**Background**
Contractors who clear hedgerows, road verges and storm damage use excavators of 8 to 12 t. They need one attachment that holds a standing stem, cuts it and lays it down under control, and also loads felled timber. We are a small maker of excavator attachments and want to offer them a rotating timber grapple with a shear knife.

**Goals**
- Carry 3,000 kg of timber.
- Sever stems up to 150 mm thick. The stem must be firmly held first, and cut only when the operator asks.
- Open at least 1.1 m between the jaw tips, and close within 1.5 s.
- Slew endlessly at 6 rpm or more. With the slewing axis tipped 30 degrees, turn the full payload gripped 0.5 m off its balance point.
- Keep hold of the load if a hose bursts.
- Let a blunt knife be changed on site with hand tools.
- Last 100,000 full-pressure grips and 10,000 cuts of the thickest stem.

**Constraints**
- Mass: 700 kg at most.
- Jaws and knife together: at most 800 mm along the stem, to reach between neighbouring trees.
- Mounting: the excavator's coupler bracket has two rows of five M24 screws, pitch 103 mm, rows 510 mm apart. Its face slopes 33 degrees to the plane of slewing.
- Supply: one circuit of 320 bar and 100 to 160 l/min, one of 180 bar and 50 l/min, a drain line of 8 bar at most, and 24 V DC.
- Environment: outdoors all year, in mud, rain and sawdust, with daily greasing.
- Volume: 40 a year. This is a mid-priced product: cost matters, but a breakdown in the field costs the buyer more.
- Our trade is heavy welded fabrication with a general machine shop. The volume doesn't pay for dies or casting patterns, and large welded assemblies can be machined only in a few set-ups.

**Design reasoning**

**What the brief asks in forces**

- Payload: 3,000 kg × 9.81 = 29 kN. The jaws must close under the timber, so that it doesn't hang by friction.
- Slewing: 29.4 kN × 0.5 m × sin 30° = 7.4 kNm.
- Cutting: a 150 mm stem, after the grip is made.

**Design decisions**

1. **Hold first, then cut.** A knife fixed to a jaw is simpler, but it cuts while the jaws are still closing. The knife therefore gets its own shaft in the right jaw and its own ram. A log rest under the frame gives the jaws something to clamp a thin stem against, down to about 45 mm.

2. **One ram and a link close both jaws.** Two rams of 88 mm bore would give the same force, but would still need a link to keep the jaws in step. One ram of 125 mm bore gives 12,272 mm² × 32 MPa = 393 kN. It pushes a 100 mm lever on the right jaw, and a link pulls the left.
   - Its arm is 44 mm with the jaws open (17 kNm) and 89 mm on a 150 mm stem (35 kNm).
   - Holding 3,000 kg should take 150 to 240 kN of ram force, an estimate still to be tested.
   - The 153 mm stroke swings the right jaw 102 degrees.
   - The left jaw is 510 mm wide over its tines, which pass between the right jaw's with 5 mm on each side.

3. **Three lanes inside the frame.** The knife's ram runs in front, the jaws' ram in the middle and the link at the rear. Jaws and knife then measure 689 mm from the end of the knife's shaft to the rear pin.

4. **The jaws swing without moving the knife.** The knife's ram starts from the left pivot pin. When the knife is parked, the pin of its levers lies exactly on the right jaw's pivot. The ram keeps its 480 mm length while the jaw turns, so the knife stays behind its tine. Any other parking place would make the jaw drive the knife.
   - A 90 mm bore gives 204 kN. On a 134 mm lever that is 27 kNm, or about 110 kN at a stem 250 mm from the shaft.

5. **The knife's levers sit in a gap in the right jaw.** Outside the front tine they would add 94 mm, using up nearly all the allowed width, and would put 204 kN ahead of the front pivot. In the gap they are shielded, but they interrupt the cross tube.
   - Two 35 mm yokes and a solid crescent, 18 to 86 mm thick, carry the load round the levers.
   - Yokes and crescent are of 450 HB wear steel. The crescent's horns are scalloped, so that they flex in whole metal and not at their welds.

6. **Four small motors turn the frame.** Each gives 650 Nm at 180 bar. Two through 6:1 give 7.8 kNm, which leaves 6% for friction and starting. Four give 15.6 kNm, and need about 85 bar for the 7.4 kNm. At 50 l/min they turn the frame at 8 rpm.
   - Each 13-tooth pinion sees 650 Nm / 39 mm = 17 kN at its teeth. A needle bearing in the base plate carries it, but sits 35 mm above the middle of the teeth. The motor's own bearings take the 0.6 kNm of tilt, to be checked against their rating before release.
   - The motors float 0.2 mm each way in their seats until the pinions are in these bearings.
   - Shut ports hold the frame; there is no brake. Before release, the manifold's feed ports need a twin counterbalance valve, and the motors' working hoses must become steel pipes, so that no burst hose lets the load swing.

7. **Oil turns with the frame, current doesn't.** A swivel carries three ways: grip, open and cut. The solenoid valve sits in the fixed head, so no slip ring is needed.
   - A sequence valve feeds the knife only above 200 bar of grip, and only with the foot switch down.
   - The jaws' flow is regulated to 110 l/min, which moves the ram at 150 mm/s.
   - A twin lock valve on the ram's barrel keeps the grip if a hose fails. 240 kN needs 196 bar, and its shock reliefs open at 350.

8. **Pins and bushes.** The pins of the jaws, their ram and the link are 49.8 mm, of 42CrMo4, in hardened steel bushes. The rod's eye stands 18 mm off the rod's axis, because the rear yoke takes room in front. Its front bush therefore carries 310 kN on 50 × 50 mm, or 124 MPa. Evenly spread, these loads bend the rod's pin with 8.9 kNm, or 730 MPa, above the 650 MPa yield of 42CrMo4 at this size; it must be made thicker before release.

9. **The ram hangs from the top plate.** Its two lugs are welded to a 40 mm plate. The plate's window is a cross, which leaves each lug two seats of 145 mm. A round window of the same 336 mm reach would leave about 55 mm.

10. **The knife is a bolted wear part.** It is 20 mm thick, of 450 HB plate, and has eight M16 screws from the front. The knife ram's lock valve holds the shaft while they are turned.

**How each family is made**

At 40 a year everything is cut from plate, bar and tube.

- Frame, head and covers: S355 and S235 plate, laser or plasma cut, bent where needed, welded and painted.
- Tines, lips, jaw levers, yokes and lugs: 450 HB plate, cut, and welded with preheat.
- Crescent: flame cut from thick plate, with milled and ground scallops; the weld toes are ground and peened.
- Pivot bosses and the right jaw's tubes: turned. Their bush seats are bored in line after welding, since welding moves them. The frame needs a second set-up for the slewing ring's seat; the head's set-ups are still to be planned. The left jaw's tube is sawn from cold-drawn tube.
- Pins: turned, hardened and ground.
- Knife shaft: turned, hobbed and ground.
- Pinions: hobbed, case hardened and ground.
- Ram: turned parts. The barrel is bored and honed after its port bosses are welded on.
- Bought: slewing ring, motors, knife ram, bearings, bushes, seals, valves, hoses, couplings and foot switch.

**Order of assembly**

1. Weld, bore and paint the head, frame and jaws; press in the bushes.
2. Set the motors loosely, fit the pinions, then tighten the motors.
3. Fit swivel, manifold and valves to the head.
4. Bolt the slewing ring under the head, then the frame to the ring, all from below.
5. Lift in the ram and push in its base pin.
6. Hang the left jaw and the knife's ram on the left pivot pin, then the right jaw on its two pins.
7. Pin the rod and link to the right jaw through the rear plate's window, then the link to the left jaw from below.
8. Bolt on the log rest, push in the knife's shaft and bolt on the knife.
9. Connect hoses and cable, fit the covers, grease, bleed and test.

For service, the jaws' pivot pins grease from outside and the motor housings come off with four screws each.

**Check against the brief**

| Target | Verdict |
|---|---|
| 3,000 kg | To be tested; 393 kN against an estimated 240 |
| 150 mm stem | To be tested in hard, green wood; about 110 kN, falling to 90 through the cut |
| Held first, cut on request | Missed in two cases, given below; otherwise met |
| Opening 1.1 m | Met: 1.24 m |
| Closing 1.5 s | Met: 1.0 s at 110 l/min, 1.1 s at 100 |
| 6 rpm, endless | Met: 8 rpm |
| Off-balance slewing | Met: 15.6 kNm against 7.4 |
| Burst hose | Met for the grip, by the lock valve; after a burst slewing hose the frame can swing |
| Knife change on site | Met: eight M16 screws from the front, 330 Nm by torque wrench |
| Life | To be tested, once the rod's pin is changed; estimated 180,000 grips and 18,000 full cuts |
| 700 kg | Missed: about 790 kg by estimate, before spares |
| 800 mm along the stem | Met: 689 mm |
| Coupler bracket | Met: ten M24 threads, pitch 103 mm, rows 510 mm apart, on a 33-degree plate |
| Supplies | Met: 320 bar at 110 l/min, 180 bar at 50 l/min, a drain line, 22 W at 24 V |
| Mud, rain and sawdust | To be tested; the jaws' pivots are greased and the motors covered |
| Cost | Not costed; to be worked out for 40 a year |

**Trade-offs and open points**

- The mass buys the separate knife drive and the four motors. Can the buyer accept 790 kg, and 90 kg less timber where the excavator's lifting chart sets the limit? If not, head, frame and jaws must together lose 90 kg before release, and their strength and life be worked out anew.
- The crescent's horns have a finite life; they need a look for cracks at each service.
- The seams at the frame's ribs and ram lugs may suffer from vibration. Their fatigue must be worked out, and they should be watched on the first unit.
- An off-balance load on a tipped axis creeps slowly with the motors' leakage. The buyer must say whether that calls for a brake.
- The knife has its torque only with the jaws closed.
- Fully closed, the jaws leave room for a loose stem of about 45 mm under the log rest, yet the pressure passes 200 bar and the foot switch cuts. Before release, the rest must reach lower, or a valve must bar the knife there.
- As the ram leaves its open stop, the throttled port can raise the pressure for a moment. A foot switch already held down could then nudge the knife, so the operator closes the jaws first. Before release, the ram needs a non-return valve that lets closing oil past the throttled port; a test with cold oil and the switch held down must show that the pressure stays below 200 bar. The model still lacks this valve, the thicker pin for the rod, the lower rest or the valve that bars the knife, the twin counterbalance valve and steel pipes for the slewing motors, and any of the 90 kg saving.

design.py (build123d, millimetres) builds the pieces and their assembly, and ends with product, the parts list, where each made piece names the folder of its shop programs. Its other words: bodies: what moves as one, the first standing still; joins: how the copies of a body hold; joints: a tree, each at 0 in the pose drawn; after: joints that move first; loose: taken away before the rest moves; stops: copies that meet at the end of a range; loops: pins that close a linkage; couples: gears, screws, belts and cables; cables: drawn only; order: each copy with the way it comes from, and how far; show: about six seconds of the product at work; stands: false if it is held, hung or bolted down; mounted: what a wall, door or bench holds; slack: loose by nature, but captive; part_of: the larger machine; yearly: how many are made in a year; spec: the ratings, loads, sizes and flows of such a product; drives: what moves each axis; tools: tool points with their payload. Part 1 of 4:

FILE: design.py
"""Rotating timber grapple with a shear knife, for excavators of 8 to 12 t."""

import math

from build123d import *


def polar(radius, angle, centre=(0, 0)):
    return (centre[0] + radius * math.cos(math.radians(angle)), centre[1] + radius * math.sin(math.radians(angle)))


def heading(start, end):
    return math.degrees(math.atan2(end[1] - start[1], end[0] - start[0]))


def mirrored(half):
    """The whole outline from its right half."""
    return [*half, *((-x, y) for x, y in reversed(half))]


def chamfered(d, start, end, size, inside=False):
    """A plain diameter with both ends broken, as (diameter, z) points."""
    mouth = d + 2 * size if inside else d - 2 * size
    return [(mouth, start), (d, start + size), (d, end - size), (mouth, end)]


# ---- Jaws. Outlines are drawn about the pivot: x outward, y up, jaws open.
PIVOT_X, PIVOT_Z = 240, 615
PLATE = 20
LEFT_HALF, RIGHT_HALF = 255, 280  # half the width over the tines: the left jaw passes inside the right
TUBE_AT, TUBE_D, TUBE_WALL, TUBE_PROUD = (134, -12), 114.3, 20, 8
WELD_PLAY = 0.4
TUBE_HOLE = TUBE_D + WELD_PLAY  # the left tube is cold-drawn, 0 to 0.3 over size
LEFT_TUBE_L = 2 * (LEFT_HALF + TUBE_PROUD)
LEFT_ROOT = [(25, -82), (-52, -27), (-52, 53), (140, 65)]
LEFT_BACK, LEFT_HEEL = (385, -133), (471, -490)
LEFT_TIP, LEFT_TIP_R = (390, -597), 18
LEFT_THROAT = [(386, -400), (270, -202), (160, -132)]
RIGHT_ROOT_R, RIGHT_CHIN, RIGHT_CROWN = 55, (30, -80), (140, 69)
RIGHT_BACK, RIGHT_HEEL = (400, -135), (500, -492)
RIGHT_TIP, RIGHT_TIP_R = (419, -587), 28
RIGHT_THROAT = [(370, -362), (252, -192), (150, -132)]  # it stands 5 or more before the parked knife's edge
LIP_W, LIP_T, LIP_BEVEL, LIP_LAND = 130, 15, 45, 6
LEFT_LIP_SLOPE, RIGHT_LIP_SLOPE = 240.6, 243.4

# ---- Levers, link and pins. The knife's ram runs in the front lane, the jaws' ram in the middle, the link in the rear.
LEVER_INNER, EYE_W, SIDE_PLAY = 75, 50, 1
LEVER_OUTER = LEVER_INNER + PLATE + EYE_W + 2 * SIDE_PLAY
LEVER_END = LEVER_OUTER + PLATE
LANE_Y = LEVER_INNER + PLATE + SIDE_PLAY + EYE_W / 2
YOKE_INNER, YOKE_OUTER = LEVER_INNER - SIDE_PLAY, LEVER_END + SIDE_PLAY  # the gap in the right jaw where the knife's levers turn
YOKE_T, BOSS_ROOM = 35, (56, 5)  # the front yoke is milled down round the frame's boss: radius, fillet
LEVER_R, LEVER_EYE_R, LEVER_RING_R, YOKE_RING_R, WAIST_R = 100, 45, 70, 82, 15
WAIST_SLOPE = 15  # the ribs are cut back to pass the knife's ram
ROD_PIN = polar(LEVER_R, 143)
LINK_PIN = polar(LEVER_R, -62)
PIN_HOLE, PIN_D, NOSE_D = 50, 49.8, 40  # the bushes close a little when they are pressed in
PIN_THREAD, PIN_PITCH, PIN_THREAD_L, PIN_FLOAT = 36, 2, 44, 3  # the nut seats on the pin's shoulder, clear of the widest welded jaw
PIN_RELIEF, PULLER = (33, 4), (16, 2, 25)  # the thread for a slide hammer: size, pitch, depth
LEFT_NOSE, RIGHT_NOSE, REAR_NOSE, SHORT_NOSE = 22, 58, 43, 19
NIPPLE_POCKET, NIPPLE_THREAD, NIPPLE_DEPTH, GREASEWAY_D, GREASE_HOLE_D, GREASE_INSET = (20, 16), 10, 9, 9, 6, 50
FLAG_T, FLAG_R, FLAG_LOBE_R, FLAG_REACH, FLAG_ROOM = 10, 32, 16, 55, 4
PIVOT_FLAG_TURN, ROD_FLAG_TURN, LINK_FLAG_TURN, BASE_FLAG_TURN = -54, 25, 153, 40
SEAT_T, SEAT_R, SEAT_LOBE_R = 10, 45, 26
BUSH_D, BUSH_GRIP, BUSH_L, MAIN_BUSH_L = 60, 0.07, 50, 65
BAR_W, BAR_EYE_R, BAR_EYE_FLATS, BAR_BLEND_R = 42, 52, 102, 40

# ---- Knife. Outlines are drawn about the hub, which is in line with the cross tube.
# It is drawn parked behind the tine, where it stays while the jaws grip. Its own ram then swings it 36 degrees through a clamped
# 150 mm stem: 204 kN on a lever of 134 mm give 27 kNm at the hub, and 111 to 90 kN at the edge.
KNIFE_T, SPACER_T, SPACER_BEVEL = 20, 25, 8
HUB_D, HUB_PROUD, THRUST_WASHER = 90, 86, (114, 2, 90.2)
KNIFE_BOLTS, KNIFE_BOLT_HOLE = [polar(66, 3 + 45 * k) for k in range(8)], 17  # ISO 273 fine for M16
KNIFE_ROOT_R = 87
KNIFE_ROOT_ANGLES, KNIFE_SEAT_PLAY, KNIFE_MOUTH = (99, 135, 171), 0.5, 5
KNIFE_ROOT = [polar(KNIFE_ROOT_R, angle) for angle in KNIFE_ROOT_ANGLES]
KNIFE_SHOULDER = [(62, 65), (54, 59)]
KNIFE_HEEL = [(-y, -x) for x, y in KNIFE_SHOULDER]  # the root is symmetric about 135 degrees
KNIFE_BACK = [(283, -305), (220, -73)]
KNIFE_TIP = [(241, -347), (266, -349)]
EDGE_CENTRE, EDGE_R = (-205, -520), 478
EDGE_BEVEL, EDGE_LAND = 30, 0.5
EDGE_ARC, RUNOUT_R, RUNOUT_ARC = (12, 50), 130, 58
HOLDER_BACK = [(56, 73), (24, 90), (-19, 99), (-138, 86), (-174, 58), (-182, 28), (-166, 12)]
HOLDER_RADII = (60, 100, 60, 40, 12)
HOLDER_TAIL, HOOK_PLAY = [(-111, 12), (-97, -32), (-71, -63)], 1.5

# ---- Knife drive; all of it. Parked, the pin of its levers lies on the jaw's pivot, so the jaw swings without moving the ram.
KNIFE_PIN, KNIFE_RING_R = (-TUBE_AT[0], -TUBE_AT[1]), 60
KNIFE_PIN_L, KNIFE_PIN_GROOVE, KNIFE_LOCK = LEVER_END - LEVER_INNER, (46, 8.5), (255, 20)  # its set screws: direction, length
SPLINE_MODULE, SPLINE_TEETH, SPLINE_SHIFT, SPLINE_PLAY = 2, 42, 0.4, 0.1
SPLINE_D, SPLINE_NECK = SPLINE_MODULE * (SPLINE_TEETH + 2 + 2 * SPLINE_SHIFT), (80, 24, 5)  # the hob runs out in the neck: diameter, width, radius
SPLINE_START, SPLINE_END = LEVER_END - RIGHT_HALF, YOKE_INNER - RIGHT_HALF + 0.5
FRONT_BUSH, REAR_BUSH, REAR_SEAT_L = (HUB_D, 100, 90), (60, 80, 70), 78  # bore, outside, length
CIRCLIP = (83.5, 2.65, 2.5)  # DIN 472 for 80: groove, its width, thickness
SHAFT_END, SHAFT_WASHER, SHAFT_THREAD = YOKE_INNER - RIGHT_HALF - REAR_SEAT_L - 0.5, (68, 15, 17.5), (16, 2, 30)
KNIFE_TUBE_D, KNIFE_TUBE_L, RIGHT_TUBE_L, TUBE_BEVEL = 127, RIGHT_HALF - YOKE_OUTER, YOKE_INNER + RIGHT_HALF + TUBE_PROUD, 8
TUBE_NIPPLE_TURN, KNIFE_NIPPLE_Z, TUBE_NIPPLE_Z = 20, KNIFE_TUBE_L - FRONT_BUSH[2] / 2, RIGHT_TUBE_L - REAR_SEAT_L + 12
RIGHT_TUBE_BORE, SWELL_D, SWELL_L, SWELL_TAPER, SWELL_BEVEL = 74, 160, 65, 40, 20  # the right tube swells behind the rear yoke, round the bush's seat
SHELL_L, SHELL_BEVEL, SHELL_BORE_R, SHELL_TURN = YOKE_OUTER - YOKE_INNER, 12, KNIFE_RING_R + 4, -15  # the solid crescent that joins the yokes
SHELL_BACK_R, SHELL_OFFSET, SHELL_LEAN = 100, 50, 35
SHELL_BACK = polar(SHELL_OFFSET, SHELL_LEAN)
SHELL_HORNS = [(-83, -90, 15), (45, 90, 75)]  # where each leaves the bore, its turn and length; the levers slide in over the lower and swing up to the upper
SCALLOP_R, SCALLOPS = 31.5, [(-45, -90, 0), (45, 90, 30)]  # direction, turn and length to each root; the horns flex there in whole metal, which spares the welds at their tips
YOKE_RINGS = [(TUBE_AT, YOKE_RING_R), (polar(SHELL_OFFSET, SHELL_TURN + SHELL_LEAN, TUBE_AT), SHELL_BACK_R)]
KNIFE_BORE, KNIFE_ROD_D, KNIFE_STROKE, KNIFE_BARREL, KNIFE_PISTON = 90, 50, 85, (105, 52, 232), (72, 35)  # barrel: diameter, from, to; piston: from, length
KNIFE_VALVE, KNIFE_VALVE_AT, KNIFE_PORTS = (40, 68, 70), (45, -20, 58), [(69, -3), (69, 31)]

# ---- Frame. Its plates are drawn as seen from the front, heights from the ground.
FRAME_HALF, FRAME_BOTTOM, FRAME_TOP = 230, 565, 875
FRAME_SIDE = [(228, FRAME_TOP), (232, 825), (265, 740)]
FRAME_EAR = [(303, 697), (368, 679)]
FRAME_BOSS_R, TUBE_ROOM = 62, 68
BOSS_D, BOSS_START = 90, LEVER_END + SIDE_PLAY
LEFT_BOSS_L, RIGHT_BOSS_L = (half - PLATE - SIDE_PLAY - BOSS_START for half in (LEFT_HALF, RIGHT_HALF))
KNIFE_BOSS_L = RIGHT_BOSS_L - PLATE - SIDE_PLAY
TOP_X, TOP_Y, TOP_T, TOP_WINDOW = 215, 270, 40, 336
WINDOW_W, WINDOW_CORNER_R = 120, 20  # the top plate's window is a cross, whose corners are the seats of the ram's lugs
FLANGE_D, FLANGE_T, FLANGE_PILOT = 494, 18, 2
RIB_T, RIB_X, OUTER_RIB_W, MIDDLE_RIB_W = 10, 122, 38, 25
SHELF_W, SHELF_DEPTH, SHELF_T = 2 * RIB_X + RIB_T, 47, 10
REST_BOLTS, REST_BOLT_Y = (-99, -33, 33, 99), 254
REST_HALF, REST_H, REST_CHAMFER, REST_FLANGE_W = 112, 100, 35, 232
REST_Y = FRAME_HALF - 2 * PLATE
REST_Z = FRAME_BOTTOM - SHELF_T - REST_H
TROUGH_T, TROUGH_BEND_R, KEEL_H = 5, 6, 90
TROUGH_PATH = [(-107, 70), (-107, 37), (-75, 5), (75, 5), (107, 37), (107, 70)]
RAIL_T = 25
RAIL_PAD, RAIL_PAD_T = [(177, 799), (199, 792), (229, 848), (214, 866)], 5
RAIL = [(70, 727), (133, 720), *RAIL_PAD, (236, 906), (177, 914)]
POST_W, POST_L, POST_AT, POST_SLOPE = 40, 110, (177, 808), 61
TAG_HOLES, TAG_HOLE = [(x, z) for x in (25, 94) for z in (711, 801)], (4, 8)  # for the rivets of a type plate
BASE_PIN, LUG_R, LUG_TOE, LUG_BEVEL = (-220, 750), 48, 30, 9
LUG_H, LUG_ENDS = FRAME_TOP - BASE_PIN[1], [side * (TOP_X - 10) - BASE_PIN[0] for side in (-1, 1)]

# ---- Pins: nose, length from the flag's shoulder, and where grease comes out
LEFT_PIN = (LEFT_NOSE, 2 * LEFT_HALF + SEAT_T + PIN_FLOAT, [SEAT_T + GREASE_INSET, SEAT_T + 2 * LEFT_HALF - GREASE_INSET])
RIGHT_PIN = (RIGHT_NOSE, RIGHT_HALF - YOKE_OUTER, [GREASE_INSET])
REAR_PIN = (REAR_NOSE, RIGHT_HALF + YOKE_INNER, [GREASE_INSET])
ROD_END_PIN = (SHORT_NOSE, LEVER_END + YOKE_INNER, [LEVER_END - LANE_Y])
LINK_END_PIN = (SHORT_NOSE, LEVER_END - LEVER_INNER, [LANE_Y - LEVER_INNER])
BASE_END_PIN = (SHORT_NOSE, FRAME_HALF + LEVER_INNER + PLATE, [])

# ---- Ram: bore 125, rod 70, 320 bar; all of it. Both ends of the stroke are stopped inside it.
BORE, BARREL_D, ROD_D, STROKE = 125, 147, 70, 153
RAM_EYE_D, RAM_EYE_FLAT, RAM_EYE_W, RAM_EYE_GREASE = 95, 38, 2 * YOKE_INNER, 136
ROD_EYE_D, ROD_EYE_FLAT, ROD_EYE_W, ROD_BEVEL = 108, 40, RAM_EYE_W - YOKE_T - SIDE_PLAY, (15, 12)
CAP_T, CAP_SPIGOT, CAP_BEVEL = 20, 5, 8
BARREL_L, GLAND_THREAD, FINE_PITCH, GLAND_THREAD_L = STROKE + 114, 130, 2, 20
BARREL_PORTS, PORT_SEAT_R, PORT_D, PORT_H, PORT_HOLE = (22, BARREL_L - 43), 70, 34, 16, 13
BARREL_RELIEF = (131, BARREL_L - GLAND_THREAD_L - 4, 4)
BARREL_INSIDE = [(BORE + 2, 0), (BORE, 1), (BORE, BARREL_RELIEF[1] - 3), (BORE + 2, BARREL_RELIEF[1]), (GLAND_THREAD, BARREL_RELIEF[1]), (GLAND_THREAD, BARREL_L - 1), (GLAND_THREAD + 2, BARREL_L)]
CAP_OUTSIDE = [(BARREL_D - 4, 0), (BARREL_D, 2), (BARREL_D, CAP_T - CAP_BEVEL), (BARREL_D - 2 * CAP_BEVEL, CAP_T), (BORE - 0.2, CAP_T), (BORE - 0.2, CAP_T + CAP_SPIGOT - 1), (BORE - 2.2, CAP_T + CAP_SPIGOT)]
PISTON_L, PISTON_D, PISTON_NOSE = 59, 124.6, (100, 3)  # its skirt covers the port over the last 20 mm, and cushions the opening jaws
PISTON_THREAD, PISTON_THREAD_L, PISTON_RELIEF = 48, 42, (49, 12, 5)
PISTON_OUTSIDE = [(PISTON_NOSE[0] - 2, 0), (PISTON_NOSE[0], 1), PISTON_NOSE, (PISTON_D - 2, PISTON_NOSE[1]), (PISTON_D, PISTON_NOSE[1] + 1), (PISTON_D, PISTON_L - 1), (PISTON_D - 2, PISTON_L)]
PISTON_SEAL, WEAR_RING = (110, 30, 8), (120, 43, 10)  # grooves: diameter, start, width
GLAND_L, GLAND_COLLAR, GLAND_NOSE, GLAND_LAND = 60, 10, (110, 13), (BORE - 0.1, 31)
GLAND_NECK = GLAND_L - GLAND_COLLAR
GLAND_OUTSIDE = [(GLAND_NOSE[0] - 2, 0), (GLAND_NOSE[0], 1), GLAND_NOSE, (GLAND_LAND[0] - 2, GLAND_NOSE[1]), (GLAND_LAND[0], GLAND_NOSE[1] + 1), GLAND_LAND, (GLAND_THREAD - 3, GLAND_LAND[1]), (GLAND_THREAD, GLAND_LAND[1] + 1.5), (GLAND_THREAD, GLAND_NECK), (BARREL_D, GLAND_NECK), (BARREL_D, GLAND_L - 1), (BARREL_D - 2, GLAND_L)]
GLAND_RING, BACK_UP_W, GLAND_RELIEF = (119.4, 17, 6.2), 1.4, (127, GLAND_NECK - 4, 4)
ROD_SEAL, WIPER, SEAL_PROUD = (80, 30, 9), (78, 51, 5), 0.16
SPANNER_HOLE, GLAND_SPANNER_R, PISTON_SPANNER_R = (8, 6), 58, 38
ROD_THREAD_L, ROD_RELIEF = 40, (45, 36, 4)
BARREL_START = RAM_EYE_FLAT + CAP_T
PISTON_START = BARREL_START + CAP_SPIGOT
GLAND_START = PISTON_START + PISTON_L + STROKE
LOCK_THREAD, PISTON_LOCK, GLAND_LOCK = 8, (WEAR_RING[1] + WEAR_RING[2] / 2, 30), (BARREL_L - 11, 10)  # set screws: place along the piece, length
ROD_START = PISTON_START + PISTON_L - ROD_THREAD_L
ROD_END = (PIVOT_X + ROD_PIN[0], PIVOT_Z + ROD_PIN[1])
LINK_END = (-PIVOT_X - LINK_PIN[0], PIVOT_Z + LINK_PIN[1])
RAM_L, BAR_L = math.dist(BASE_PIN, ROD_END), math.dist(LINK_END, ROD_END)
RAM_REACH = math.dist(BASE_PIN, (PIVOT_X, PIVOT_Z))
JAW_SWING = round(sum(way * math.degrees(math.acos((RAM_REACH**2 + LEVER_R**2 - length**2) / (2 * RAM_REACH * LEVER_R))) for way, length in ((1, RAM_L + STROKE), (-1, RAM_L))), 1)
ROD_L = round(RAM_L - ROD_EYE_FLAT - ROD_START, 2)
ROD_OUTSIDE = [(PISTON_THREAD - 3, 0), (PISTON_THREAD, 1.5), (PISTON_THREAD, ROD_THREAD_L), (ROD_D - 3.1, ROD_THREAD_L), (ROD_D - 0.1, ROD_THREAD_L + 4), (ROD_D - 0.1, ROD_L - ROD_BEVEL[1]), (ROD_D - 0.1 - 2 * ROD_BEVEL[0], ROD_L)]
VALVE_H, VALVE_PORT_Y, VALVE_BACK = 30, 17, 45

# ---- Slewing gear: module 6, 78 and 13 teeth
MODULE, RING_TEETH, PINION_TEETH, SHIFT, BACKLASH = 6, 78, 13, 0.4, 0.3
RING_Z = FRAME_TOP + TOP_T + FLANGE_T
OUTER_RING_H, INNER_RING_H, RING_STEP = 48, 52, 7
RING_BORE, RACE_D, RACE_GAP, BALL_D = 274, 348, 2, 20
RING_PILOT_D, RING_RECESS = RACE_D + RACE_GAP - 0.2, (RING_BORE - 4, RACE_D - RACE_GAP + 0.2)
INNER_BOLTS = [polar(153, 15 + 30 * k) for k in range(12)]
OUTER_BOLTS = [polar(196, 15 + 30 * k) for k in range(12)]
CENTRES, MOTOR_ANGLE = MODULE * (RING_TEETH + PINION_TEETH) / 2, 11
MOTOR_ANGLES = (-MOTOR_ANGLE, MOTOR_ANGLE, 180 - MOTOR_ANGLE, 180 + MOTOR_ANGLE)
MOTORS = [polar(CENTRES, angle) for angle in MOTOR_ANGLES]
MOTOR_BOLTS = [polar(53.2, angle) for angle in (45, 225)]  # two-bolt flange, 106.4 mm
MOTOR_PILOT_D, MOTOR_PILOT_BORE, MOTOR_PILOT, MOTOR_SEAT = 82.5, 72, 2.8, (82.9, 3)  # SAE A pilot; it floats 0.2 each way, so that the needle bearing centres the shaft
MOTOR_D, MOTOR_H, MOTOR_FLANGE_T, MOTOR_PAD, MOTOR_PORTS = 96, 176, 16, 49, (36, 71, 106)
SHAFT_D, SHAFT_L, KEY_W, KEY_H, KEY_L, KEYWAY_TO = 32, 54, 10, 8, 45, 19.3  # DIN 6885 key
BEARING_BORE, BEARING_RACE, BEARING_D, BEARING_W, RACE_W = 50, 58, 72, 22, 23  # needle bearing RNA 4910-2RS on an inner ring
BEARING_LIP = (66, MOTOR_SEAT[1] + 2)  # its bore, and its underside below the top of the plate
BEARING_SEAT, PINION_SEAT = BEARING_D - 0.03, BEARING_BORE + 0.02  # N7 with retaining compound, and m5
PINION_FACE, PINION_L, PINION_SHOULDER_D, PINION_POCKET = 42, 69, 57, (46, 14)
PINION_TIP_D = MODULE * (PINION_TEETH + 2 + 2 * SHIFT)
END_WASHER = (44, 5, 9)
RACE_GREASE = polar(165, 150)  # the slewing ring is greased through the base plate, from its left rear corner

# ---- Head. Heights are from the top of the base plate.
BASE_Z, RING_SEAT = 1010, 2
BASE_UNDER = BASE_Z - PLATE
BASE = [(195, -290), (205, -280), (205, -190), (255, -140), (310, -140), (358, -85), (358, 85), (310, 140), (255, 140), (205, 190), (205, 320), (195, 330)]
SKIRT_R, SKIRT_T, SKIRT_H, SKIRT_ARC = 247, 6, 54, 128
CHEEK_X, CHEEK_T, CHEEK_FRONT, CHEEK_CROWN, CHEEK_HEEL = 160, 15, -278, 190, (255, 435)
CHEEK_OUT = CHEEK_X + CHEEK_T
CHEEK_WINDOW = (160, 108, 72)  # width, height, middle
ADAPTER_W, ADAPTER_L, ADAPTER_T, ADAPTER_SLOPE, ADAPTER_AT = 480, 570, 25, 33, (-43, 337)
ADAPTER_PITCH, ADAPTER_ROWS, ADAPTER_THREAD, ADAPTER_SCREW = 103, 510, 24, (65, 40)  # length, and what stands out
WALL_Y, WALL_T, WALL_WINDOW = -268, 10, (226, 100)
COVER_W, COVER_H, COVER_T, COVER_Z, COVER_BOLTS = 304, 146, 5, 89, (262, 110)
NAMEPLATE, NAMEPLATE_Z = (296, 60, 1), COVER_Z - 8
TAPE_T = 0.6  # foam tape lets the nameplate grow on the steel cover
BRIDGE_W, BRIDGE_T = 72, 10
SHEET, SHEET_BEND_R = 4, 4
HOUSING_X, HOUSING_Y, HOUSING_R, HOUSING_H, HOUSING_FLANGE = 350, 112, 55, 225, 153
HOUSING_BOLTS = [(side * 140, z) for side in (-1, 1) for z in (40, 141)]
HOUSING_HALF = [(CHEEK_OUT + SHEET / 2, HOUSING_FLANGE), (CHEEK_OUT + SHEET / 2, HOUSING_Y - SHEET / 2), (HOUSING_X - SHEET / 2, HOUSING_Y - SHEET / 2)]
HOUSING_PATH = [*HOUSING_HALF, *((x, -y) for x, y in reversed(HOUSING_HALF))]
HOUSING_RADII = [SHEET_BEND_R, HOUSING_R - SHEET, HOUSING_R - SHEET, SHEET_BEND_R]
COVER_GAP = 1
GUARD_X, GUARD_Y, GUARD_START, GUARD_CHAMFER, GUARD_T, GUARD_BEND_R = 325, 108, 233, 27, 5, 6
GUARD_HALF = [(GUARD_START, GUARD_Y - GUARD_T / 2), (GUARD_X - GUARD_T / 2 - GUARD_CHAMFER, GUARD_Y - GUARD_T / 2), (GUARD_X - GUARD_T / 2, GUARD_Y - GUARD_T / 2 - GUARD_CHAMFER)]
GUARD_PATH = [*GUARD_HALF, *((x, -y) for x, y in reversed(GUARD_HALF))]
GUARD_BOLT, TAB_W, TAB_L, PLUG_THREAD = (274, 125), 34, 30, 16
HOOD_PATH = [(260, 437), (323, 305), (323, COVER_GAP)]
HOOD_SIDE = [(325, COVER_GAP), (325, 305), (261, 439), (224, 423), (157, 244), (157, 120), (262, 120), (262, COVER_GAP)]
HOOD_BOLTS, HOOD_GLAND = [(191, 255), (191, 150)], (110, 200)

# ---- Swivel and valves; all of it. The swivel's three ways, from below: grip, open, cut.
SWIVEL_D, SLEEVE_D, SLEEVE_L, END_PLAY = 80, 146, 95, 1.5
CORE_FLANGE_D, CORE_FLANGE, CORE_PILOT = 130, 18.5, PLATE + 2
CORE_NECK = SLEEVE_L + 2 * END_PLAY
CORE_L = CORE_NECK + CORE_FLANGE + CORE_PILOT
CORE_OUTSIDE = [(SWIVEL_D - 3.1, 0), (SWIVEL_D - 0.1, 4), (SWIVEL_D - 0.1, CORE_NECK), (CORE_FLANGE_D - 2, CORE_NECK), (CORE_FLANGE_D, CORE_NECK + 1), (CORE_FLANGE_D, CORE_NECK + CORE_FLANGE - 1), (CORE_FLANGE_D - 2, CORE_NECK + CORE_FLANGE), (SWIVEL_D - 0.1, CORE_NECK + CORE_FLANGE), (SWIVEL_D - 0.1, CORE_L - 1), (SWIVEL_D - 2.1, CORE_L)]
LEVEL_PITCH = 26
OIL_LEVELS, OIL_GROOVE, OIL_RAMP = [SLEEVE_L / 2 + LEVEL_PITCH * k for k in (-1, 0, 1)], (68, 12), (1.2, 2)  # in the core; the seals ride over the ramps
SEAL_LEVELS, SEAL_GROOVE = [SLEEVE_L / 2 + LEVEL_PITCH * k for k in (-1.5, -0.5, 0.5, 1.5)], (91, 5)  # in the sleeve, so that no seal passes a port
CORE_PORT_R, CORE_PORTS, CORE_BORE, CORE_CROSS = 22, (30, 150, 270), 14, 11
CORE_BOLTS = [polar(53, 45 + 90 * k) for k in range(4)]
SLEEVE_SEAT_R, SLEEVE_SEAT_D, SLEEVE_PORTS = 70, 36, [(105, 0), (75, 1), (255, 2), (285, 1)]  # angle and level: two for the jaws, two for the knife
SLEEVE_BOLTS = [polar(56.5, 45 + 90 * k) for k in range(4)]
RETAINER_D, RETAINER_T, RETAINER_BOLTS = 92, 8, [(0, -18), (0, 18)]
ARM_T, ARM_D, ARM_HOLE, ARM_W, ARM_BOLTS = 8, 138, 95, 66, [(192, -18), (192, 18)]
ARM_BUSH, ARM_BUSH_FLANGE, ARM_FLOAT = (16, ARM_T + 0.5, 11), (26, 3), 1  # diameter, length, bore; the arm floats on two of them
ARM_THREAD_L, RETAINER_THREAD_L, SLEEVE_THREAD_L, CORE_SCREW_SINK = 18, 14, 14, 11
MANIFOLD, MANIFOLD_Y = (220, 85, 140), 190
GALLERY_Y, GALLERY_D, LEVELS, OUTLET_X = 30, 13, (32, 76, 118), (45, 87)  # two working galleries and the drain
RELIEF_CHAMBER, RELIEF_NOSE, RELIEF_SIDE_Y, WAY_D = (20.5, 30), (16, 46), 62, 10  # the cavity's two steps: diameter, depth
MANIFOLD_BOLTS = [(-80, 70), (80, 70)]
SEQUENCE, SEQUENCE_Z, SEQUENCE_BOLTS, SEQUENCE_PORT_Z = (60, 90, 90), 195, [(-25, 5), (25, 5)], 22

# ---- Hose ends: ISO 9974 ports, pitch 1.5; nuts seat on a 24 degree cone
BIG_PORT, SMALL_PORT, PORT_PITCH = 22, 18, 1.5
BIG_END, SMALL_END = (14, 27, 26, 50), (12, 22, 20, 42)  # stem, across flats, ferrule, length
LINE_BORE = {BIG_PORT: 13, SMALL_PORT: 9}
PORT_DEPTH = BIG_END[0] + 2
LOCK_NUT, NUT_GAP, STUD_HEX = (30, 7), 2, 8  # a swivel nut stays clear of the hexagon behind it
BULKHEAD_STEM = CHEEK_T + LOCK_NUT[1] + NUT_GAP + BIG_END[0]
FEED_L, FEED_HOLE = CHEEK_OUT - MANIFOLD[0] / 2, 40  # the feeds pass the cheeks freely
ELBOW_OUT, ELBOW_NOSE, COUPLING_L = 50, 66, 140
FRONT_ELBOW_Z, LEFT_JAW_Y, RIGHT_JAW_Y, DRAIN_ELBOW_Y = 48, -185, -215, -235
LEFT_ELBOWS, RIGHT_ELBOWS = [(LEFT_JAW_Y, FRONT_ELBOW_Z), (DRAIN_ELBOW_Y, FRONT_ELBOW_Z)], [(RIGHT_JAW_Y, FRONT_ELBOW_Z)]
LEFT_FEED, RIGHT_FEED = ((MANIFOLD_Y + GALLERY_Y, z) for z in LEVELS[:2])
EXTENSION = (18, 75, 80)  # the grease extension of the ram's foot: stem, bend, arm

HOSE_SOCKET, LEAD_D = (26, 30), 8
SWITCH, SWITCH_GLAND, SWITCH_LEAD = (130, 86, 34), 18, (20, 16)

UP = (Align.CENTER, Align.CENTER, Align.MIN)
DOWN = (Align.CENTER, Align.CENTER, Align.MAX)


# ================================================================ sketches


def half_section(outside, inside=None):
    """Half of a turned piece's section, from (diameter, z) points."""
    inside = inside or [(0, outside[0][1]), (0, outside[-1][1])]
    with BuildSketch(Plane.XZ, mode=Mode.PRIVATE) as section:
        Polygon(*[(d / 2, z) for d, z in (*outside, *reversed(inside))], align=None)
    return section.sketch


def ring_section(d0, d1, start, width):
    return half_section([(max(d0, d1), start), (max(d0, d1), start + width)], [(min(d0, d1), start), (min(d0, d1), start + width)])


def belt(*circles):
    """The outline that a belt takes round circles (centre, radius), listed anticlockwise."""
    pairs = list(zip(circles, [*circles[1:], circles[0]]))
    normals = [heading(a, b) - math.degrees(math.acos((ra - rb) / math.dist(a, b))) for (a, ra), (b, rb) in pairs]
    with BuildSketch(mode=Mode.PRIVATE) as outline:
        with BuildLine():
            for k, ((a, ra), (b, rb)) in enumerate(pairs):
                CenterArc(a, ra, normals[k - 1], (normals[k] - normals[k - 1]) % 360)
                Line(polar(ra, normals[k], a), polar(rb, normals[k], b))
        make_face()
    return outline.sketch


def folded(path, thickness, radii):
    """The section of a bent sheet, from the corners of its middle line and the inside radius at each."""
    ways = [heading(a, b) for a, b in zip(path, path[1:])]
    turns = [0, *((b - a + 180) % 360 - 180 for a, b in zip(ways, ways[1:])), 0]
    sides = {side: [polar(thickness / 2 / math.cos(math.radians(turn / 2)), way + turn / 2 + 90 * side, point) for point, way, turn in zip(path, [ways[0], *ways], turns)] for side in (1, -1)}
    with BuildSketch(mode=Mode.PRIVATE) as section:
        Polygon(*sides[-1], *reversed(sides[1]), align=None)
        for side, corners in sides.items():
            for corner, turn, radius in zip(corners[1:-1], turns[1:-1], radii):
                fillet(section.vertices().sort_by_distance(corner)[0], radius + thickness * (turn * side < 0))
    return section.sketch


def gear(teeth, shift, module=MODULE, backlash=BACKLASH, relief=0):
    """Involute teeth of 20 degrees, the first on +x. relief moves tips and roots outward, for a splined hole."""
    pitch_r, pressure = module * teeth / 2, math.radians(20)
    base_r, tip_r, root_r = pitch_r * math.cos(pressure), pitch_r + module * (1 + shift) + relief, pitch_r - module * (1.25 - shift) + relief
    involute = lambda angle: math.tan(angle) - angle
    thick = module * (math.pi / 2 + 2 * shift * math.tan(pressure)) - backlash
    half = lambda r: math.degrees(thick / 2 / pitch_r + involute(pressure) - involute(math.acos(min(base_r / r, 1))))
    foot_r = max(base_r, root_r + 0.3 * module)
    flank = [foot_r + (tip_r - foot_r) * f for f in (0, 0.1, 0.3, 0.6, 1)]
    root_half = half(foot_r) + math.degrees(0.25 * module / root_r)
    with BuildLine(mode=Mode.PRIVATE) as tooth:
        for side in (-1, 1):
            Spline(*[polar(r, side * half(r)) for r in flank])
            RadiusArc(polar(foot_r, side * half(foot_r)), polar(root_r, side * root_half), side * 0.45 * module)
        ThreePointArc(*[polar(tip_r, k * half(tip_r)) for k in (-1, 0, 1)])
        ThreePointArc(*[polar(root_r, angle) for angle in (root_half, 180 / teeth, 360 / teeth - root_half)])
    return Face(Wire([edge.rotate(Axis.Z, 360 * k / teeth) for k in range(teeth) for edge in tooth.edges()]))


def drilling(at, way, d, depth, point=True):
    """What a drill takes: d across, depth at full size, with a 118 degree point."""
    tip = d / 2 / math.tan(math.radians(59)) if point else 0
    return Plane(at, z_dir=way).location * Solid.revolve(half_section([(d, 0), (d, depth)], [(0, 0), (0, depth + tip)]).face(), 360, Axis.Z)


def tapping(at, way, d, pitch, depth):
    """A blind thread, drilled three pitches deeper."""
    core = depth + 3 * pitch
    section = half_section([(d, 0), (d, depth), (d - pitch, depth), (d - pitch, core)], [(0, 0), (0, core + (d - pitch) / 2 / math.tan(math.radians(59)))])
    return Plane(at, z_dir=way).location * Solid.revolve(section.face(), 360, Axis.Z)


def bore(*sizes, point=True):
    add(drilling(*sizes, point), mode=Mode.SUBTRACT)


def tapped(*sizes):
    add(tapping(*sizes), mode=Mode.SUBTRACT)


def holes(points, d):
    with Locations(*points):
        Circle(d / 2, mode=Mode.SUBTRACT)


def flag_screw(pin, turn):
    return polar(FLAG_REACH, turn, pin)


# ================================================================ jaws


def make_left_tine():
    with BuildPart() as tine:
        with BuildSketch() as outline:
            with BuildLine():
                Polyline(*LEFT_ROOT)
                ThreePointArc(LEFT_ROOT[-1], LEFT_BACK, LEFT_HEEL)
                tip = CenterArc(LEFT_TIP, LEFT_TIP_R, LEFT_LIP_SLOPE + 90, -170)
                Line(LEFT_HEEL, tip @ 0)
                ThreePointArc(tip @ 1, *LEFT_THROAT[:2])
                ThreePointArc(*LEFT_THROAT[1:], LEFT_ROOT[0])
            make_face()
            for corner, radius in zip(LEFT_ROOT[1:], (45, 12, 60)):
                fillet(outline.vertices().sort_by_distance(corner)[0], radius)
            holes([(0, 0)], PIN_HOLE)
            holes([TUBE_AT], TUBE_HOLE)
            holes([flag_screw((0, 0), PIVOT_FLAG_TURN)], 12)
        extrude(amount=PLATE)
    return tine.part


def right_tine_outline():
    with BuildSketch(mode=Mode.PRIVATE) as outline:
        with BuildLine():
            root = CenterArc((0, 0), RIGHT_ROOT_R, 96, 142)
            Line(root @ 0, RIGHT_CROWN)
            ThreePointArc(RIGHT_CROWN, RIGHT_BACK, RIGHT_HEEL)
            tip = CenterArc(RIGHT_TIP, RIGHT_TIP_R, -72, -116)
            step = polar(LIP_T, RIGHT_LIP_SLOPE - 90, RIGHT_HEEL)  # the lip lies in a step of the heel
            toe = polar(LIP_W, RIGHT_LIP_SLOPE, step)
            Polyline(RIGHT_HEEL, step, toe, tip @ 0)
            ThreePointArc(tip @ 1, *RIGHT_THROAT[:2])
            ThreePointArc(*RIGHT_THROAT[1:], RIGHT_CHIN)
            Line(RIGHT_CHIN, root @ 1)
        make_face()
        fillet(outline.vertices().sort_by_distance(RIGHT_CROWN)[0], 60)
        holes([(0, 0)], PIN_HOLE)
        holes([flag_screw((0, 0), PIVOT_FLAG_TURN)], 12)
    return outline.sketch


def make_knife_tine():
    with BuildPart() as tine:
        with BuildSketch():
            add(right_tine_outline())
            holes([TUBE_AT], KNIFE_TUBE_D + WELD_PLAY)
        extrude(amount=PLATE)
    return tine.part


def make_right_tine():
    with BuildPart() as tine:
        with BuildSketch():
            add(right_tine_outline())
            holes([TUBE_AT], TUBE_HOLE)
        extrude(amount=PLATE)
    return tine.part


def lip(length):
    """x across the lip toward its bevelled edge."""
    with BuildPart() as plate:
        with BuildSketch(Plane.XZ):
            Polygon((0, 0), (LIP_W, 0), (LIP_W, LIP_LAND), (LIP_W - (LIP_T - LIP_LAND) / math.tan(math.radians(LIP_BEVEL)), LIP_T), (0, LIP_T), align=None)
        extrude(amount=length / 2, both=True)
    return plate.part


def make_left_lip():
    return lip(2 * (LEFT_HALF - PLATE))


def make_right_lip():
    return lip(2 * RIGHT_HALF)


def make_left_tube():
    with BuildPart() as tube:
        with BuildSketch():
            Circle(TUBE_D / 2)
            Circle(TUBE_D / 2 - TUBE_WALL, mode=Mode.SUBTRACT)
        extrude(amount=LEFT_TUBE_L)
    return tube.part


SWELL_Z = RIGHT_TUBE_L - YOKE_T
RIGHT_TUBE_SHANK = [(TUBE_D, 0), (TUBE_D, SWELL_Z - SWELL_L - SWELL_TAPER), (SWELL_D, SWELL_Z - SWELL_L)]
RIGHT_TUBE_NOSE = [(SWELL_D, SWELL_Z - SWELL_BEVEL), (SWELL_D - 2 * SWELL_BEVEL, SWELL_Z), (TUBE_D, SWELL_Z), (TUBE_D, RIGHT_TUBE_L - TUBE_BEVEL), (TUBE_D - 2 * TUBE_BEVEL, RIGHT_TUBE_L)]
REAR_SEAT_Z = RIGHT_TUBE_L - REAR_SEAT_L


def make_right_tube():
    """Its front end holds the rear bush of the knife's shaft, between a shoulder and a circlip."""
    raw, seat = RIGHT_TUBE_BORE, REAR_BUSH[1]
    with BuildPart() as tube:
        revolve(half_section(RIGHT_TUBE_SHANK + RIGHT_TUBE_NOSE, [(raw, 0), (raw, REAR_SEAT_Z), (seat, REAR_SEAT_Z), (seat, RIGHT_TUBE_L - 1), (seat + 2, RIGHT_TUBE_L)]), Axis.Z)
        revolve(ring_section(raw, CIRCLIP[0], REAR_SEAT_Z + REAR_BUSH[2], CIRCLIP[1]), Axis.Z, mode=Mode.SUBTRACT)
        bore((SWELL_D / 2, 0, TUBE_NIPPLE_Z), (-1, 0, 0), NIPPLE_THREAD, (SWELL_D - raw) / 2)
    return tube.part


def make_knife_tube():  # it passes through the knife tine, and holds the shaft's front bush
    with BuildPart() as tube:
        revolve(half_section(chamfered(KNIFE_TUBE_D, 0, KNIFE_TUBE_L, TUBE_BEVEL), chamfered(FRONT_BUSH[1], 0, KNIFE_TUBE_L, 1, True)), Axis.Z)
        bore((KNIFE_TUBE_D / 2, 0, KNIFE_NIPPLE_Z), (-1, 0, 0), NIPPLE_THREAD, TUBE_WALL)
    return tube.part


def make_left_lever():
    with BuildPart() as lever:
        with BuildSketch():
            add(belt(((0, 0), LEVER_EYE_R), (LINK_PIN, LEVER_EYE_R), (TUBE_AT, LEVER_RING_R)))
            holes([(0, 0), LINK_PIN], PIN_HOLE)
            holes([TUBE_AT], TUBE_HOLE)
            holes([flag_screw(LINK_PIN, LINK_FLAG_TURN)], 12)
        extrude(amount=PLATE)
    return lever.part


def make_left_rib():
    crown = heading((0, 0), TUBE_AT) + math.degrees(math.acos((LEVER_EYE_R - LEVER_RING_R) / math.hypot(*TUBE_AT)))
    chin = polar(LEVER_EYE_R, WAIST_SLOPE - 90)
    with BuildPart() as rib:
        with BuildSketch() as outline:
            Circle(LEVER_EYE_R)
            Polygon(chin, polar(TUBE_AT[0], WAIST_SLOPE, chin), polar(LEVER_RING_R, crown, TUBE_AT), polar(LEVER_EYE_R, crown), align=None)
            with Locations(TUBE_AT):
                Circle(LEVER_RING_R)
            fillet(outline.vertices().sort_by_distance(polar(LEVER_RING_R, WAIST_SLOPE + 180, TUBE_AT))[0], WAIST_R)
            holes([(0, 0)], PIN_HOLE)
            holes([TUBE_AT], TUBE_HOLE)
        extrude(amount=PLATE)
    return rib.part


def make_right_lever():
    screw = flag_screw(ROD_PIN, ROD_FLAG_TURN)
    with BuildPart() as lever:
        with BuildSketch():
            add(belt((ROD_PIN, LEVER_EYE_R), ((0, 0), LEVER_EYE_R), (TUBE_AT, LEVER_RING_R), (screw, FLAG_LOBE_R + 4)))
            holes([(0, 0), ROD_PIN], PIN_HOLE)
            holes([TUBE_AT], TUBE_HOLE)
            holes([screw], 12)
        extrude(amount=PLATE)
    return lever.part


def make_rear_yoke():
    with BuildPart() as yoke:
        with BuildSketch():
            add(belt((ROD_PIN, LEVER_EYE_R), ((0, 0), LEVER_EYE_R), *YOKE_RINGS))
            holes([(0, 0), ROD_PIN], PIN_HOLE)
            holes([TUBE_AT], TUBE_HOLE)
        extrude(amount=YOKE_T)
    return yoke.part


def make_front_yoke():
    with BuildPart() as room:
        Cylinder(BOSS_ROOM[0], YOKE_T - PLATE, align=UP)
        fillet(room.edges().sort_by(Axis.Z)[0], BOSS_ROOM[1])
    with BuildPart() as yoke:
        with BuildSketch():
            add(belt(((0, 0), LEVER_EYE_R), *YOKE_RINGS))
            holes([(0, 0)], PIN_HOLE)
            holes([TUBE_AT], KNIFE_TUBE_D + WELD_PLAY)
        extrude(amount=YOKE_T)
        add(Pos(0, 0, PLATE) * room.part, mode=Mode.SUBTRACT)
    return yoke.part


def make_yoke_shell():  # it carries the jaw's torque and the front pivot's load round the knife's levers, and shields them
    inside = half_section(chamfered(2 * SHELL_BORE_R, 0, SHELL_L, SHELL_BEVEL, True))
    with BuildPart() as shell:
        with BuildSketch():
            add(belt(((0, 0), YOKE_RING_R), (SHELL_BACK, SHELL_BACK_R)))
        extrude(amount=SHELL_L)
        chamfer(shell.edges().filter_by(Plane.XY), SHELL_BEVEL)
        revolve(inside, Axis.Z, mode=Mode.SUBTRACT)
        for angle, turn, length in SHELL_HORNS:
            extrude(Rot(0, 0, angle) * inside, length, dir=polar(1, angle + turn), mode=Mode.SUBTRACT)
            with Locations(Location(polar(length, angle + turn), angle + turn)):
                Box(YOKE_RING_R, 4 * YOKE_RING_R, SHELL_L, align=(Align.MIN, Align.CENTER, Align.MIN), mode=Mode.SUBTRACT)
        for angle, turn, root in SCALLOPS:
            with BuildSketch(Plane((*polar(root, angle + turn), SHELL_L / 2), x_dir=polar(1, angle + turn), z_dir=polar(1, angle))):
                with Locations((SHELL_BACK_R, 0)):
                    SlotOverall(2 * SHELL_BACK_R, 2 * SCALLOP_R)
            extrude(amount=SHELL_OFFSET + SHELL_BACK_R, mode=Mode.SUBTRACT)
    return shell.part


def teardrop(radius, lobe):
    with BuildSketch(mode=Mode.PRIVATE) as drop:
        Circle(radius)
        SlotCenterPoint((FLAG_REACH / 2, 0), (FLAG_REACH, 0), 2 * lobe)
        fillet(drop.vertices().filter_by(lambda v: abs(math.hypot(v.X, v.Y) - radius) < 0.01 and v.X > 0), 12)
    return drop.sketch


def make_pin_seat():
    with BuildPart() as seat:
        with BuildSketch():
            add(teardrop(SEAT_R, SEAT_LOBE_R))
            holes([(0, 0)], PIN_HOLE + 1)
            holes([(FLAG_REACH, 0)], 13.5)
        extrude(amount=SEAT_T)
    return seat.part


def make_pin_flag():
    with BuildPart() as flag:
        with BuildSketch():
            add(teardrop(FLAG_R, FLAG_LOBE_R))
            holes([(0, 0)], NOSE_D + WELD_PLAY)
            holes([(FLAG_REACH, 0)], 13.5)
        extrude(amount=FLAG_T)
    return flag.part


def pin_profile(nose, length, outlets):
    """z = 0 is the shoulder that the flag is welded against. A pin that is greased from both ends takes a nut."""
    front = [(NOSE_D - 3, -nose), (NOSE_D, 1.5 - nose), (NOSE_D, 0), (PIN_D - 1, 0), (PIN_D, 0.5), (PIN_D, length - 3), (PIN_D - 3, length)]
    end = length + PIN_THREAD_L
    return front + (len(outlets) == 2) * [(PIN_THREAD, length), (PIN_THREAD, end - 1.5), (PIN_THREAD - 3, end)]


def greaseways(nose, length, outlets):
    """For each its mouth, direction and outlet."""
    return list(zip((-nose, length + PIN_THREAD_L), (1, -1), outlets))


def flagged_pin(nose, length, outlets):
    with BuildPart() as pin:
        revolve(half_section(pin_profile(nose, length, outlets)), Axis.Z)
        if len(outlets) == 2:
            revolve(ring_section(PIN_RELIEF[0], PIN_THREAD, length, PIN_RELIEF[1]), Axis.Z, mode=Mode.SUBTRACT)
        if not outlets:
            tapped((0, 0, -nose), (0, 0, 1), *PULLER)
        for mouth, way, outlet in greaseways(nose, length, outlets):
            bore((0, 0, mouth), (0, 0, way), *NIPPLE_POCKET, point=False)
            bore((0, 0, mouth), (0, 0, way), NIPPLE_THREAD, NIPPLE_POCKET[1] + NIPPLE_DEPTH, point=False)
            bore((0, 0, mouth), (0, 0, way), GREASEWAY_D, abs(outlet - mouth) + 4)
            bore((PIN_HOLE / 2, 0, outlet), (-1, 0, 0), GREASE_HOLE_D, PIN_HOLE / 2)
    return pin.part


def make_left_pivot_pin():
    return flagged_pin(*LEFT_PIN)


def make_right_pivot_pin():
    return flagged_pin(*RIGHT_PIN)


def make_rear_pivot_pin():
    return flagged_pin(*REAR_PIN)


def make_lever_pin():
    return flagged_pin(*ROD_END_PIN)


def make_link_pin():
    return flagged_pin(*LINK_END_PIN)


def make_base_pin():
    return flagged_pin(*BASE_END_PIN)


LINK_EYES = [(-BAR_L / 2, 0), (BAR_L / 2, 0)]


def make_link_bar():
    with BuildPart() as bar:
        with BuildSketch() as outline:
            Rectangle(BAR_L, BAR_W)
            with Locations(*LINK_EYES):
                Circle(BAR_EYE_R)
            Rectangle(2 * BAR_L, BAR_EYE_FLATS, mode=Mode.INTERSECT)  # flats for the vise
            fillet(outline.vertices().filter_by(lambda v: abs(abs(v.Y) - BAR_W / 2) < 0.01), BAR_BLEND_R)
            holes(LINK_EYES, BUSH_D)
        extrude(amount=EYE_W)
    return bar.part


# ================================================================ knife


def edge_path():
    """The two arcs that the bevel follows, as (centre, radius, start angle, sweep): along the edge, then running out."""
    return [(EDGE_CENTRE, EDGE_R, EDGE_ARC[0], EDGE_ARC[1] - EDGE_ARC[0]), (polar(EDGE_R - RUNOUT_R, EDGE_ARC[1], EDGE_CENTRE), RUNOUT_R, EDGE_ARC[1], RUNOUT_ARC)]

def make_knife():
    tip = polar(EDGE_R, heading(EDGE_CENTRE, KNIFE_TIP[0]), EDGE_CENTRE)
    heel = polar(EDGE_R, heading(EDGE_CENTRE, KNIFE_HEEL[0]), EDGE_CENTRE)
    land = KNIFE_T - EDGE_LAND
    with BuildPart() as knife:
        with BuildSketch():
            with BuildLine():
                ThreePointArc(*KNIFE_ROOT)
                Polyline(KNIFE_ROOT[-1], KNIFE_HEEL[1], heel)
                RadiusArc(heel, tip, EDGE_R)
                ThreePointArc(tip, KNIFE_TIP[1], KNIFE_BACK[0])
                ThreePointArc(*KNIFE_BACK, KNIFE_SHOULDER[0])
                Polyline(*KNIFE_SHOULDER, KNIFE_ROOT[0])
            make_face()
            holes([(0, 0)], HUB_D + WELD_PLAY)
            holes(KNIFE_BOLTS, KNIFE_BOLT_HOLE)
        extrude(amount=KNIFE_T)
        revolve(half_section([(HUB_D + WELD_PLAY + 2 * KNIFE_MOUTH, 0), (HUB_D + WELD_PLAY, KNIFE_MOUTH)]), Axis.Z, mode=Mode.SUBTRACT)
        slope = math.tan(math.radians(EDGE_BEVEL))
        for centre, radius, start, arc in edge_path():
            with BuildSketch(Plane(centre, x_dir=polar(1, start), z_dir=polar(1, start - 90))):
                Polygon((radius - 5, -1), (radius + (land + 1) / slope, -1), (radius - 5, land + 5 * slope), align=None)
            revolve(axis=Axis(centre, (0, 0, 1)), revolution_arc=arc, mode=Mode.SUBTRACT)
    return knife.part


def round_holder(outline):
    for corner, radius in zip(HOLDER_BACK[1:], HOLDER_RADII):
        fillet(outline.vertices().sort_by_distance(corner)[0], radius)


def make_knife_spacer():
    """The shaft's flange: it is welded on in both bevels, and carries the knife's threads."""
    with BuildPart() as spacer:
        with BuildSketch() as outline:
            Circle(KNIFE_ROOT_R - 4)
            Polygon(*HOLDER_BACK[:-1], (-60, 28), (0, 0), align=None)
            round_holder(outline)
            with Locations(Location(KNIFE_PIN, PIVOT_FLAG_TURN)):
                add(teardrop(FLAG_R + FLAG_ROOM, FLAG_LOBE_R + FLAG_ROOM), mode=Mode.SUBTRACT)
            holes(KNIFE_BOLTS, 16)
        extrude(amount=SPACER_T)
        revolve(half_section(chamfered(HUB_D, 0, SPACER_T, SPACER_BEVEL, True)), Axis.Z, mode=Mode.SUBTRACT)
    return spacer.part


def make_knife_stop():
    """Holds the knife's root by both flats. When the knife is parked, its open hook lies on the nose of the pivot pin."""
    seat = [polar(KNIFE_ROOT_R + KNIFE_SEAT_PLAY, angle) for angle in reversed(KNIFE_ROOT_ANGLES)]
    upper, lower = (polar(1.2 * KNIFE_SEAT_PLAY, angle, corner) for angle, corner in zip(KNIFE_ROOT_ANGLES[::2], (KNIFE_SHOULDER[1], KNIFE_HEEL[1])))
    with BuildPart() as stop:
        with BuildSketch() as outline:
            with BuildLine():
                Polyline(seat[-1], upper, *HOLDER_BACK, *HOLDER_TAIL, lower, seat[0])
                ThreePointArc(*seat)
            make_face()
            round_holder(outline)
            holes([(-TUBE_AT[0], -TUBE_AT[1] - HOOK_PLAY + 0.1)], NOSE_D + 2 * HOOK_PLAY)
        extrude(amount=KNIFE_T)
    return stop.part


JOURNAL_PLAY = 0.2  # before the bushes are pressed in
JOURNAL_D, TAIL_D = FRONT_BUSH[0] - JOURNAL_PLAY, REAR_BUSH[0] - JOURNAL_PLAY
NECK_Z = SPLINE_START + SPLINE_NECK[1] / 2
HUB_OUTSIDE = [(TAIL_D - 4, SHAFT_END), (TAIL_D, SHAFT_END + 2), (TAIL_D, SPLINE_END), (SPLINE_D - 3, SPLINE_END), (SPLINE_D, SPLINE_END + 1.5), (SPLINE_D, NECK_Z), (JOURNAL_D, NECK_Z), (JOURNAL_D, HUB_PROUD - 3), (JOURNAL_D - 6, HUB_PROUD)]


def make_knife_hub():
    """The knife's shaft; z = 0 is the face of the tine."""
    neck_d, neck_w, neck_r = SPLINE_NECK
    with BuildPart() as hub:
        revolve(half_section(HUB_OUTSIDE), Axis.Z)
        with BuildSketch(Plane.XZ):
            with Locations((neck_d / 2 + neck_r, NECK_Z)):
                SlotOverall(neck_w, 2 * neck_r, rotation=90)
        revolve(axis=Axis.Z, mode=Mode.SUBTRACT)
        with BuildSketch(Plane.XY.offset(SPLINE_END)):
            Circle(HUB_D / 2 + 1)
            add(gear(SPLINE_TEETH, SPLINE_SHIFT, SPLINE_MODULE, SPLINE_PLAY), mode=Mode.SUBTRACT)
        extrude(amount=NECK_Z - SPLINE_END, mode=Mode.SUBTRACT)
        tapped((0, 0, SHAFT_END), (0, 0, 1), *SHAFT_THREAD)
    return hub.part


def spline_hole():
    return gear(SPLINE_TEETH, SPLINE_SHIFT, SPLINE_MODULE, 0, 0.4)


KNIFE_LOCK_AT, KNIFE_LOCK_WAY = (*polar(LEVER_EYE_R, KNIFE_LOCK[0], KNIFE_PIN), PLATE / 2), (*polar(-1, KNIFE_LOCK[0]), 0)


def make_knife_lever():
    with BuildPart() as lever:
        with BuildSketch():
            add(belt(((0, 0), KNIFE_RING_R), (KNIFE_PIN, LEVER_EYE_R)))
            add(spline_hole(), mode=Mode.SUBTRACT)
            holes([KNIFE_PIN], PIN_HOLE)
        extrude(amount=PLATE)
        bore(KNIFE_LOCK_AT, KNIFE_LOCK_WAY, LOCK_THREAD, LEVER_EYE_R - PIN_HOLE / 2 + 2)
    return lever.part


KNIFE_PIN_GROOVES = [z - KNIFE_PIN_GROOVE[1] / 2 for z in (PLATE / 2, KNIFE_PIN_L - PLATE / 2)]


def make_knife_pin():
    with BuildPart() as pin:
        revolve(half_section(chamfered(PIN_D, 0, KNIFE_PIN_L, 1)), Axis.Z)
        for z in KNIFE_PIN_GROOVES:
            revolve(ring_section(KNIFE_PIN_GROOVE[0], PIN_HOLE, z, KNIFE_PIN_GROOVE[1]), Axis.Z, mode=Mode.SUBTRACT)
    return pin.part


def make_shaft_washer():
    return washer(*SHAFT_WASHER)


# ================================================================ frame


def frame_plate_outline():
    tube, pivot = (PIVOT_X + TUBE_AT[0], PIVOT_Z + TUBE_AT[1]), (PIVOT_X, PIVOT_Z)
    chin = 180 + math.degrees(math.asin((PIVOT_Z - FRAME_BOTTOM) / FRAME_BOSS_R))
    with BuildSketch(mode=Mode.PRIVATE) as outline:
        with BuildLine():
            Polyline((0, FRAME_TOP), *FRAME_SIDE)
            ThreePointArc(FRAME_SIDE[-1], *FRAME_EAR)
            ear = CenterArc(tube, TUBE_ROOM, 95, 60)  # clear of the cross tube and its weld
            Line(FRAME_EAR[-1], ear @ 0)
            boss = CenterArc(pivot, FRAME_BOSS_R, -25, chin - 335)
            Line(ear @ 1, boss @ 0)
            Line(boss @ 1, (0, FRAME_BOTTOM))
            mirror(about=Plane.YZ)
        make_face()
        holes([pivot, (-PIVOT_X, PIVOT_Z)], BOSS_D + WELD_PLAY)
    return outline.sketch


def make_front_plate():
    with BuildPart() as plate:
        extrude(frame_plate_outline(), PLATE, dir=(0, 0, 1))
        for x, y in TAG_HOLES:
            bore((x, y, PLATE), (0, 0, -1), *TAG_HOLE)
    return plate.part


def make_rear_plate():
    with BuildPart() as plate:
        with BuildSketch():
            add(frame_plate_outline())
            holes([BASE_PIN], PIN_HOLE)
            holes([flag_screw(BASE_PIN, BASE_FLAG_TURN)], 12)
            with Locations(Location(ROD_END, ROD_FLAG_TURN)):
                add(teardrop(FLAG_R + FLAG_ROOM, FLAG_LOBE_R + FLAG_ROOM), mode=Mode.SUBTRACT)  # the rod's pin is drawn through here
        extrude(amount=PLATE, dir=(0, 0, 1))
    return plate.part


def make_top_plate():
    with BuildPart() as plate:
        with BuildSketch() as outline:
            RectangleRounded(2 * TOP_X, 2 * TOP_Y, 10)
            for turn in (0, 90):
                SlotOverall(TOP_WINDOW, WINDOW_W, rotation=turn, mode=Mode.SUBTRACT)
            fillet(outline.vertices().sort_by_distance((0, 0))[:4], WINDOW_CORNER_R)
            holes(OUTER_BOLTS, 17.5)
        extrude(amount=TOP_T)
        for x, y in ARM_BOLTS:
            tapped((x, y, 0), (0, 0, 1), 10, 1.5, ARM_THREAD_L)
    return plate.part


def make_ring_flange():
    with BuildPart() as flange:
        with BuildSketch():
            Circle(FLANGE_D / 2)
            holes([(0, 0)], TOP_WINDOW)
            holes(OUTER_BOLTS, 17.5)
        extrude(amount=FLANGE_T + FLANGE_PILOT)
        revolve(ring_section(RING_PILOT_D, FLANGE_D + 2, FLANGE_T, FLANGE_PILOT), Axis.Z, mode=Mode.SUBTRACT)
    return flange.part


def pivot_boss(length):
    with BuildPart() as boss:
        revolve(half_section(chamfered(BOSS_D, 0, length, 1), chamfered(BUSH_D, 0, length, 1, True)), Axis.Z)
    return boss.part


def make_left_boss():
    return pivot_boss(LEFT_BOSS_L)


def make_right_boss():
    return pivot_boss(RIGHT_BOSS_L)


def make_knife_boss():
    return pivot_boss(KNIFE_BOSS_L)


def make_ram_lug():
    with BuildPart() as lug:
        with BuildSketch():
            with BuildLine():
                eye = CenterArc((0, 0), LUG_R, 160, 126)
                Polyline(eye @ 1, (LUG_ENDS[1], LUG_H - LUG_TOE), (LUG_ENDS[1], LUG_H), (LUG_ENDS[0], LUG_H), eye @ 0)
            make_face()
            holes([(0, 0)], PIN_HOLE)
        extrude(amount=PLATE)
        chamfer(lug.edges().filter_by(Axis.X).group_by(Axis.Y)[-1], LUG_BEVEL)
    return lug.part


def flat_bar(length, width, thickness):
    with BuildPart() as bar:
        with BuildSketch():
            Rectangle(length, width)
        extrude(amount=thickness)
    return bar.part


RIB_H = FRAME_TOP - FRAME_BOTTOM - SHELF_T


def make_outer_rib():
    return flat_bar(OUTER_RIB_W, RIB_H, RIB_T)


def make_middle_rib():
    return flat_bar(MIDDLE_RIB_W, RIB_H, RIB_T)


def bolting_strip(width, inner):
    """y from the middle of the frame, so that both strips share their holes."""
    with BuildPart() as strip:
        with BuildSketch() as outline:
            with Locations((0, inner)):
                Rectangle(width, FRAME_HALF + SHELF_DEPTH - inner, align=(Align.CENTER, Align.MIN))
            fillet(outline.vertices().group_by(Axis.Y)[-1], 8)
            holes([(x, REST_BOLT_Y) for x in REST_BOLTS], 13.5)
        extrude(amount=SHELF_T)
    return strip.part


def make_shelf():
    return bolting_strip(SHELF_W, FRAME_HALF)


def make_rest_flange():
    return bolting_strip(REST_FLANGE_W, REST_Y - 6)


def make_rest_end():
    with BuildPart() as end:
        with BuildSketch() as outline:
            Rectangle(2 * REST_HALF, REST_H, align=(Align.CENTER, Align.MIN))
            chamfer(outline.vertices().group_by(Axis.Y)[0], REST_CHAMFER)
        extrude(amount=PLATE)
    return end.part
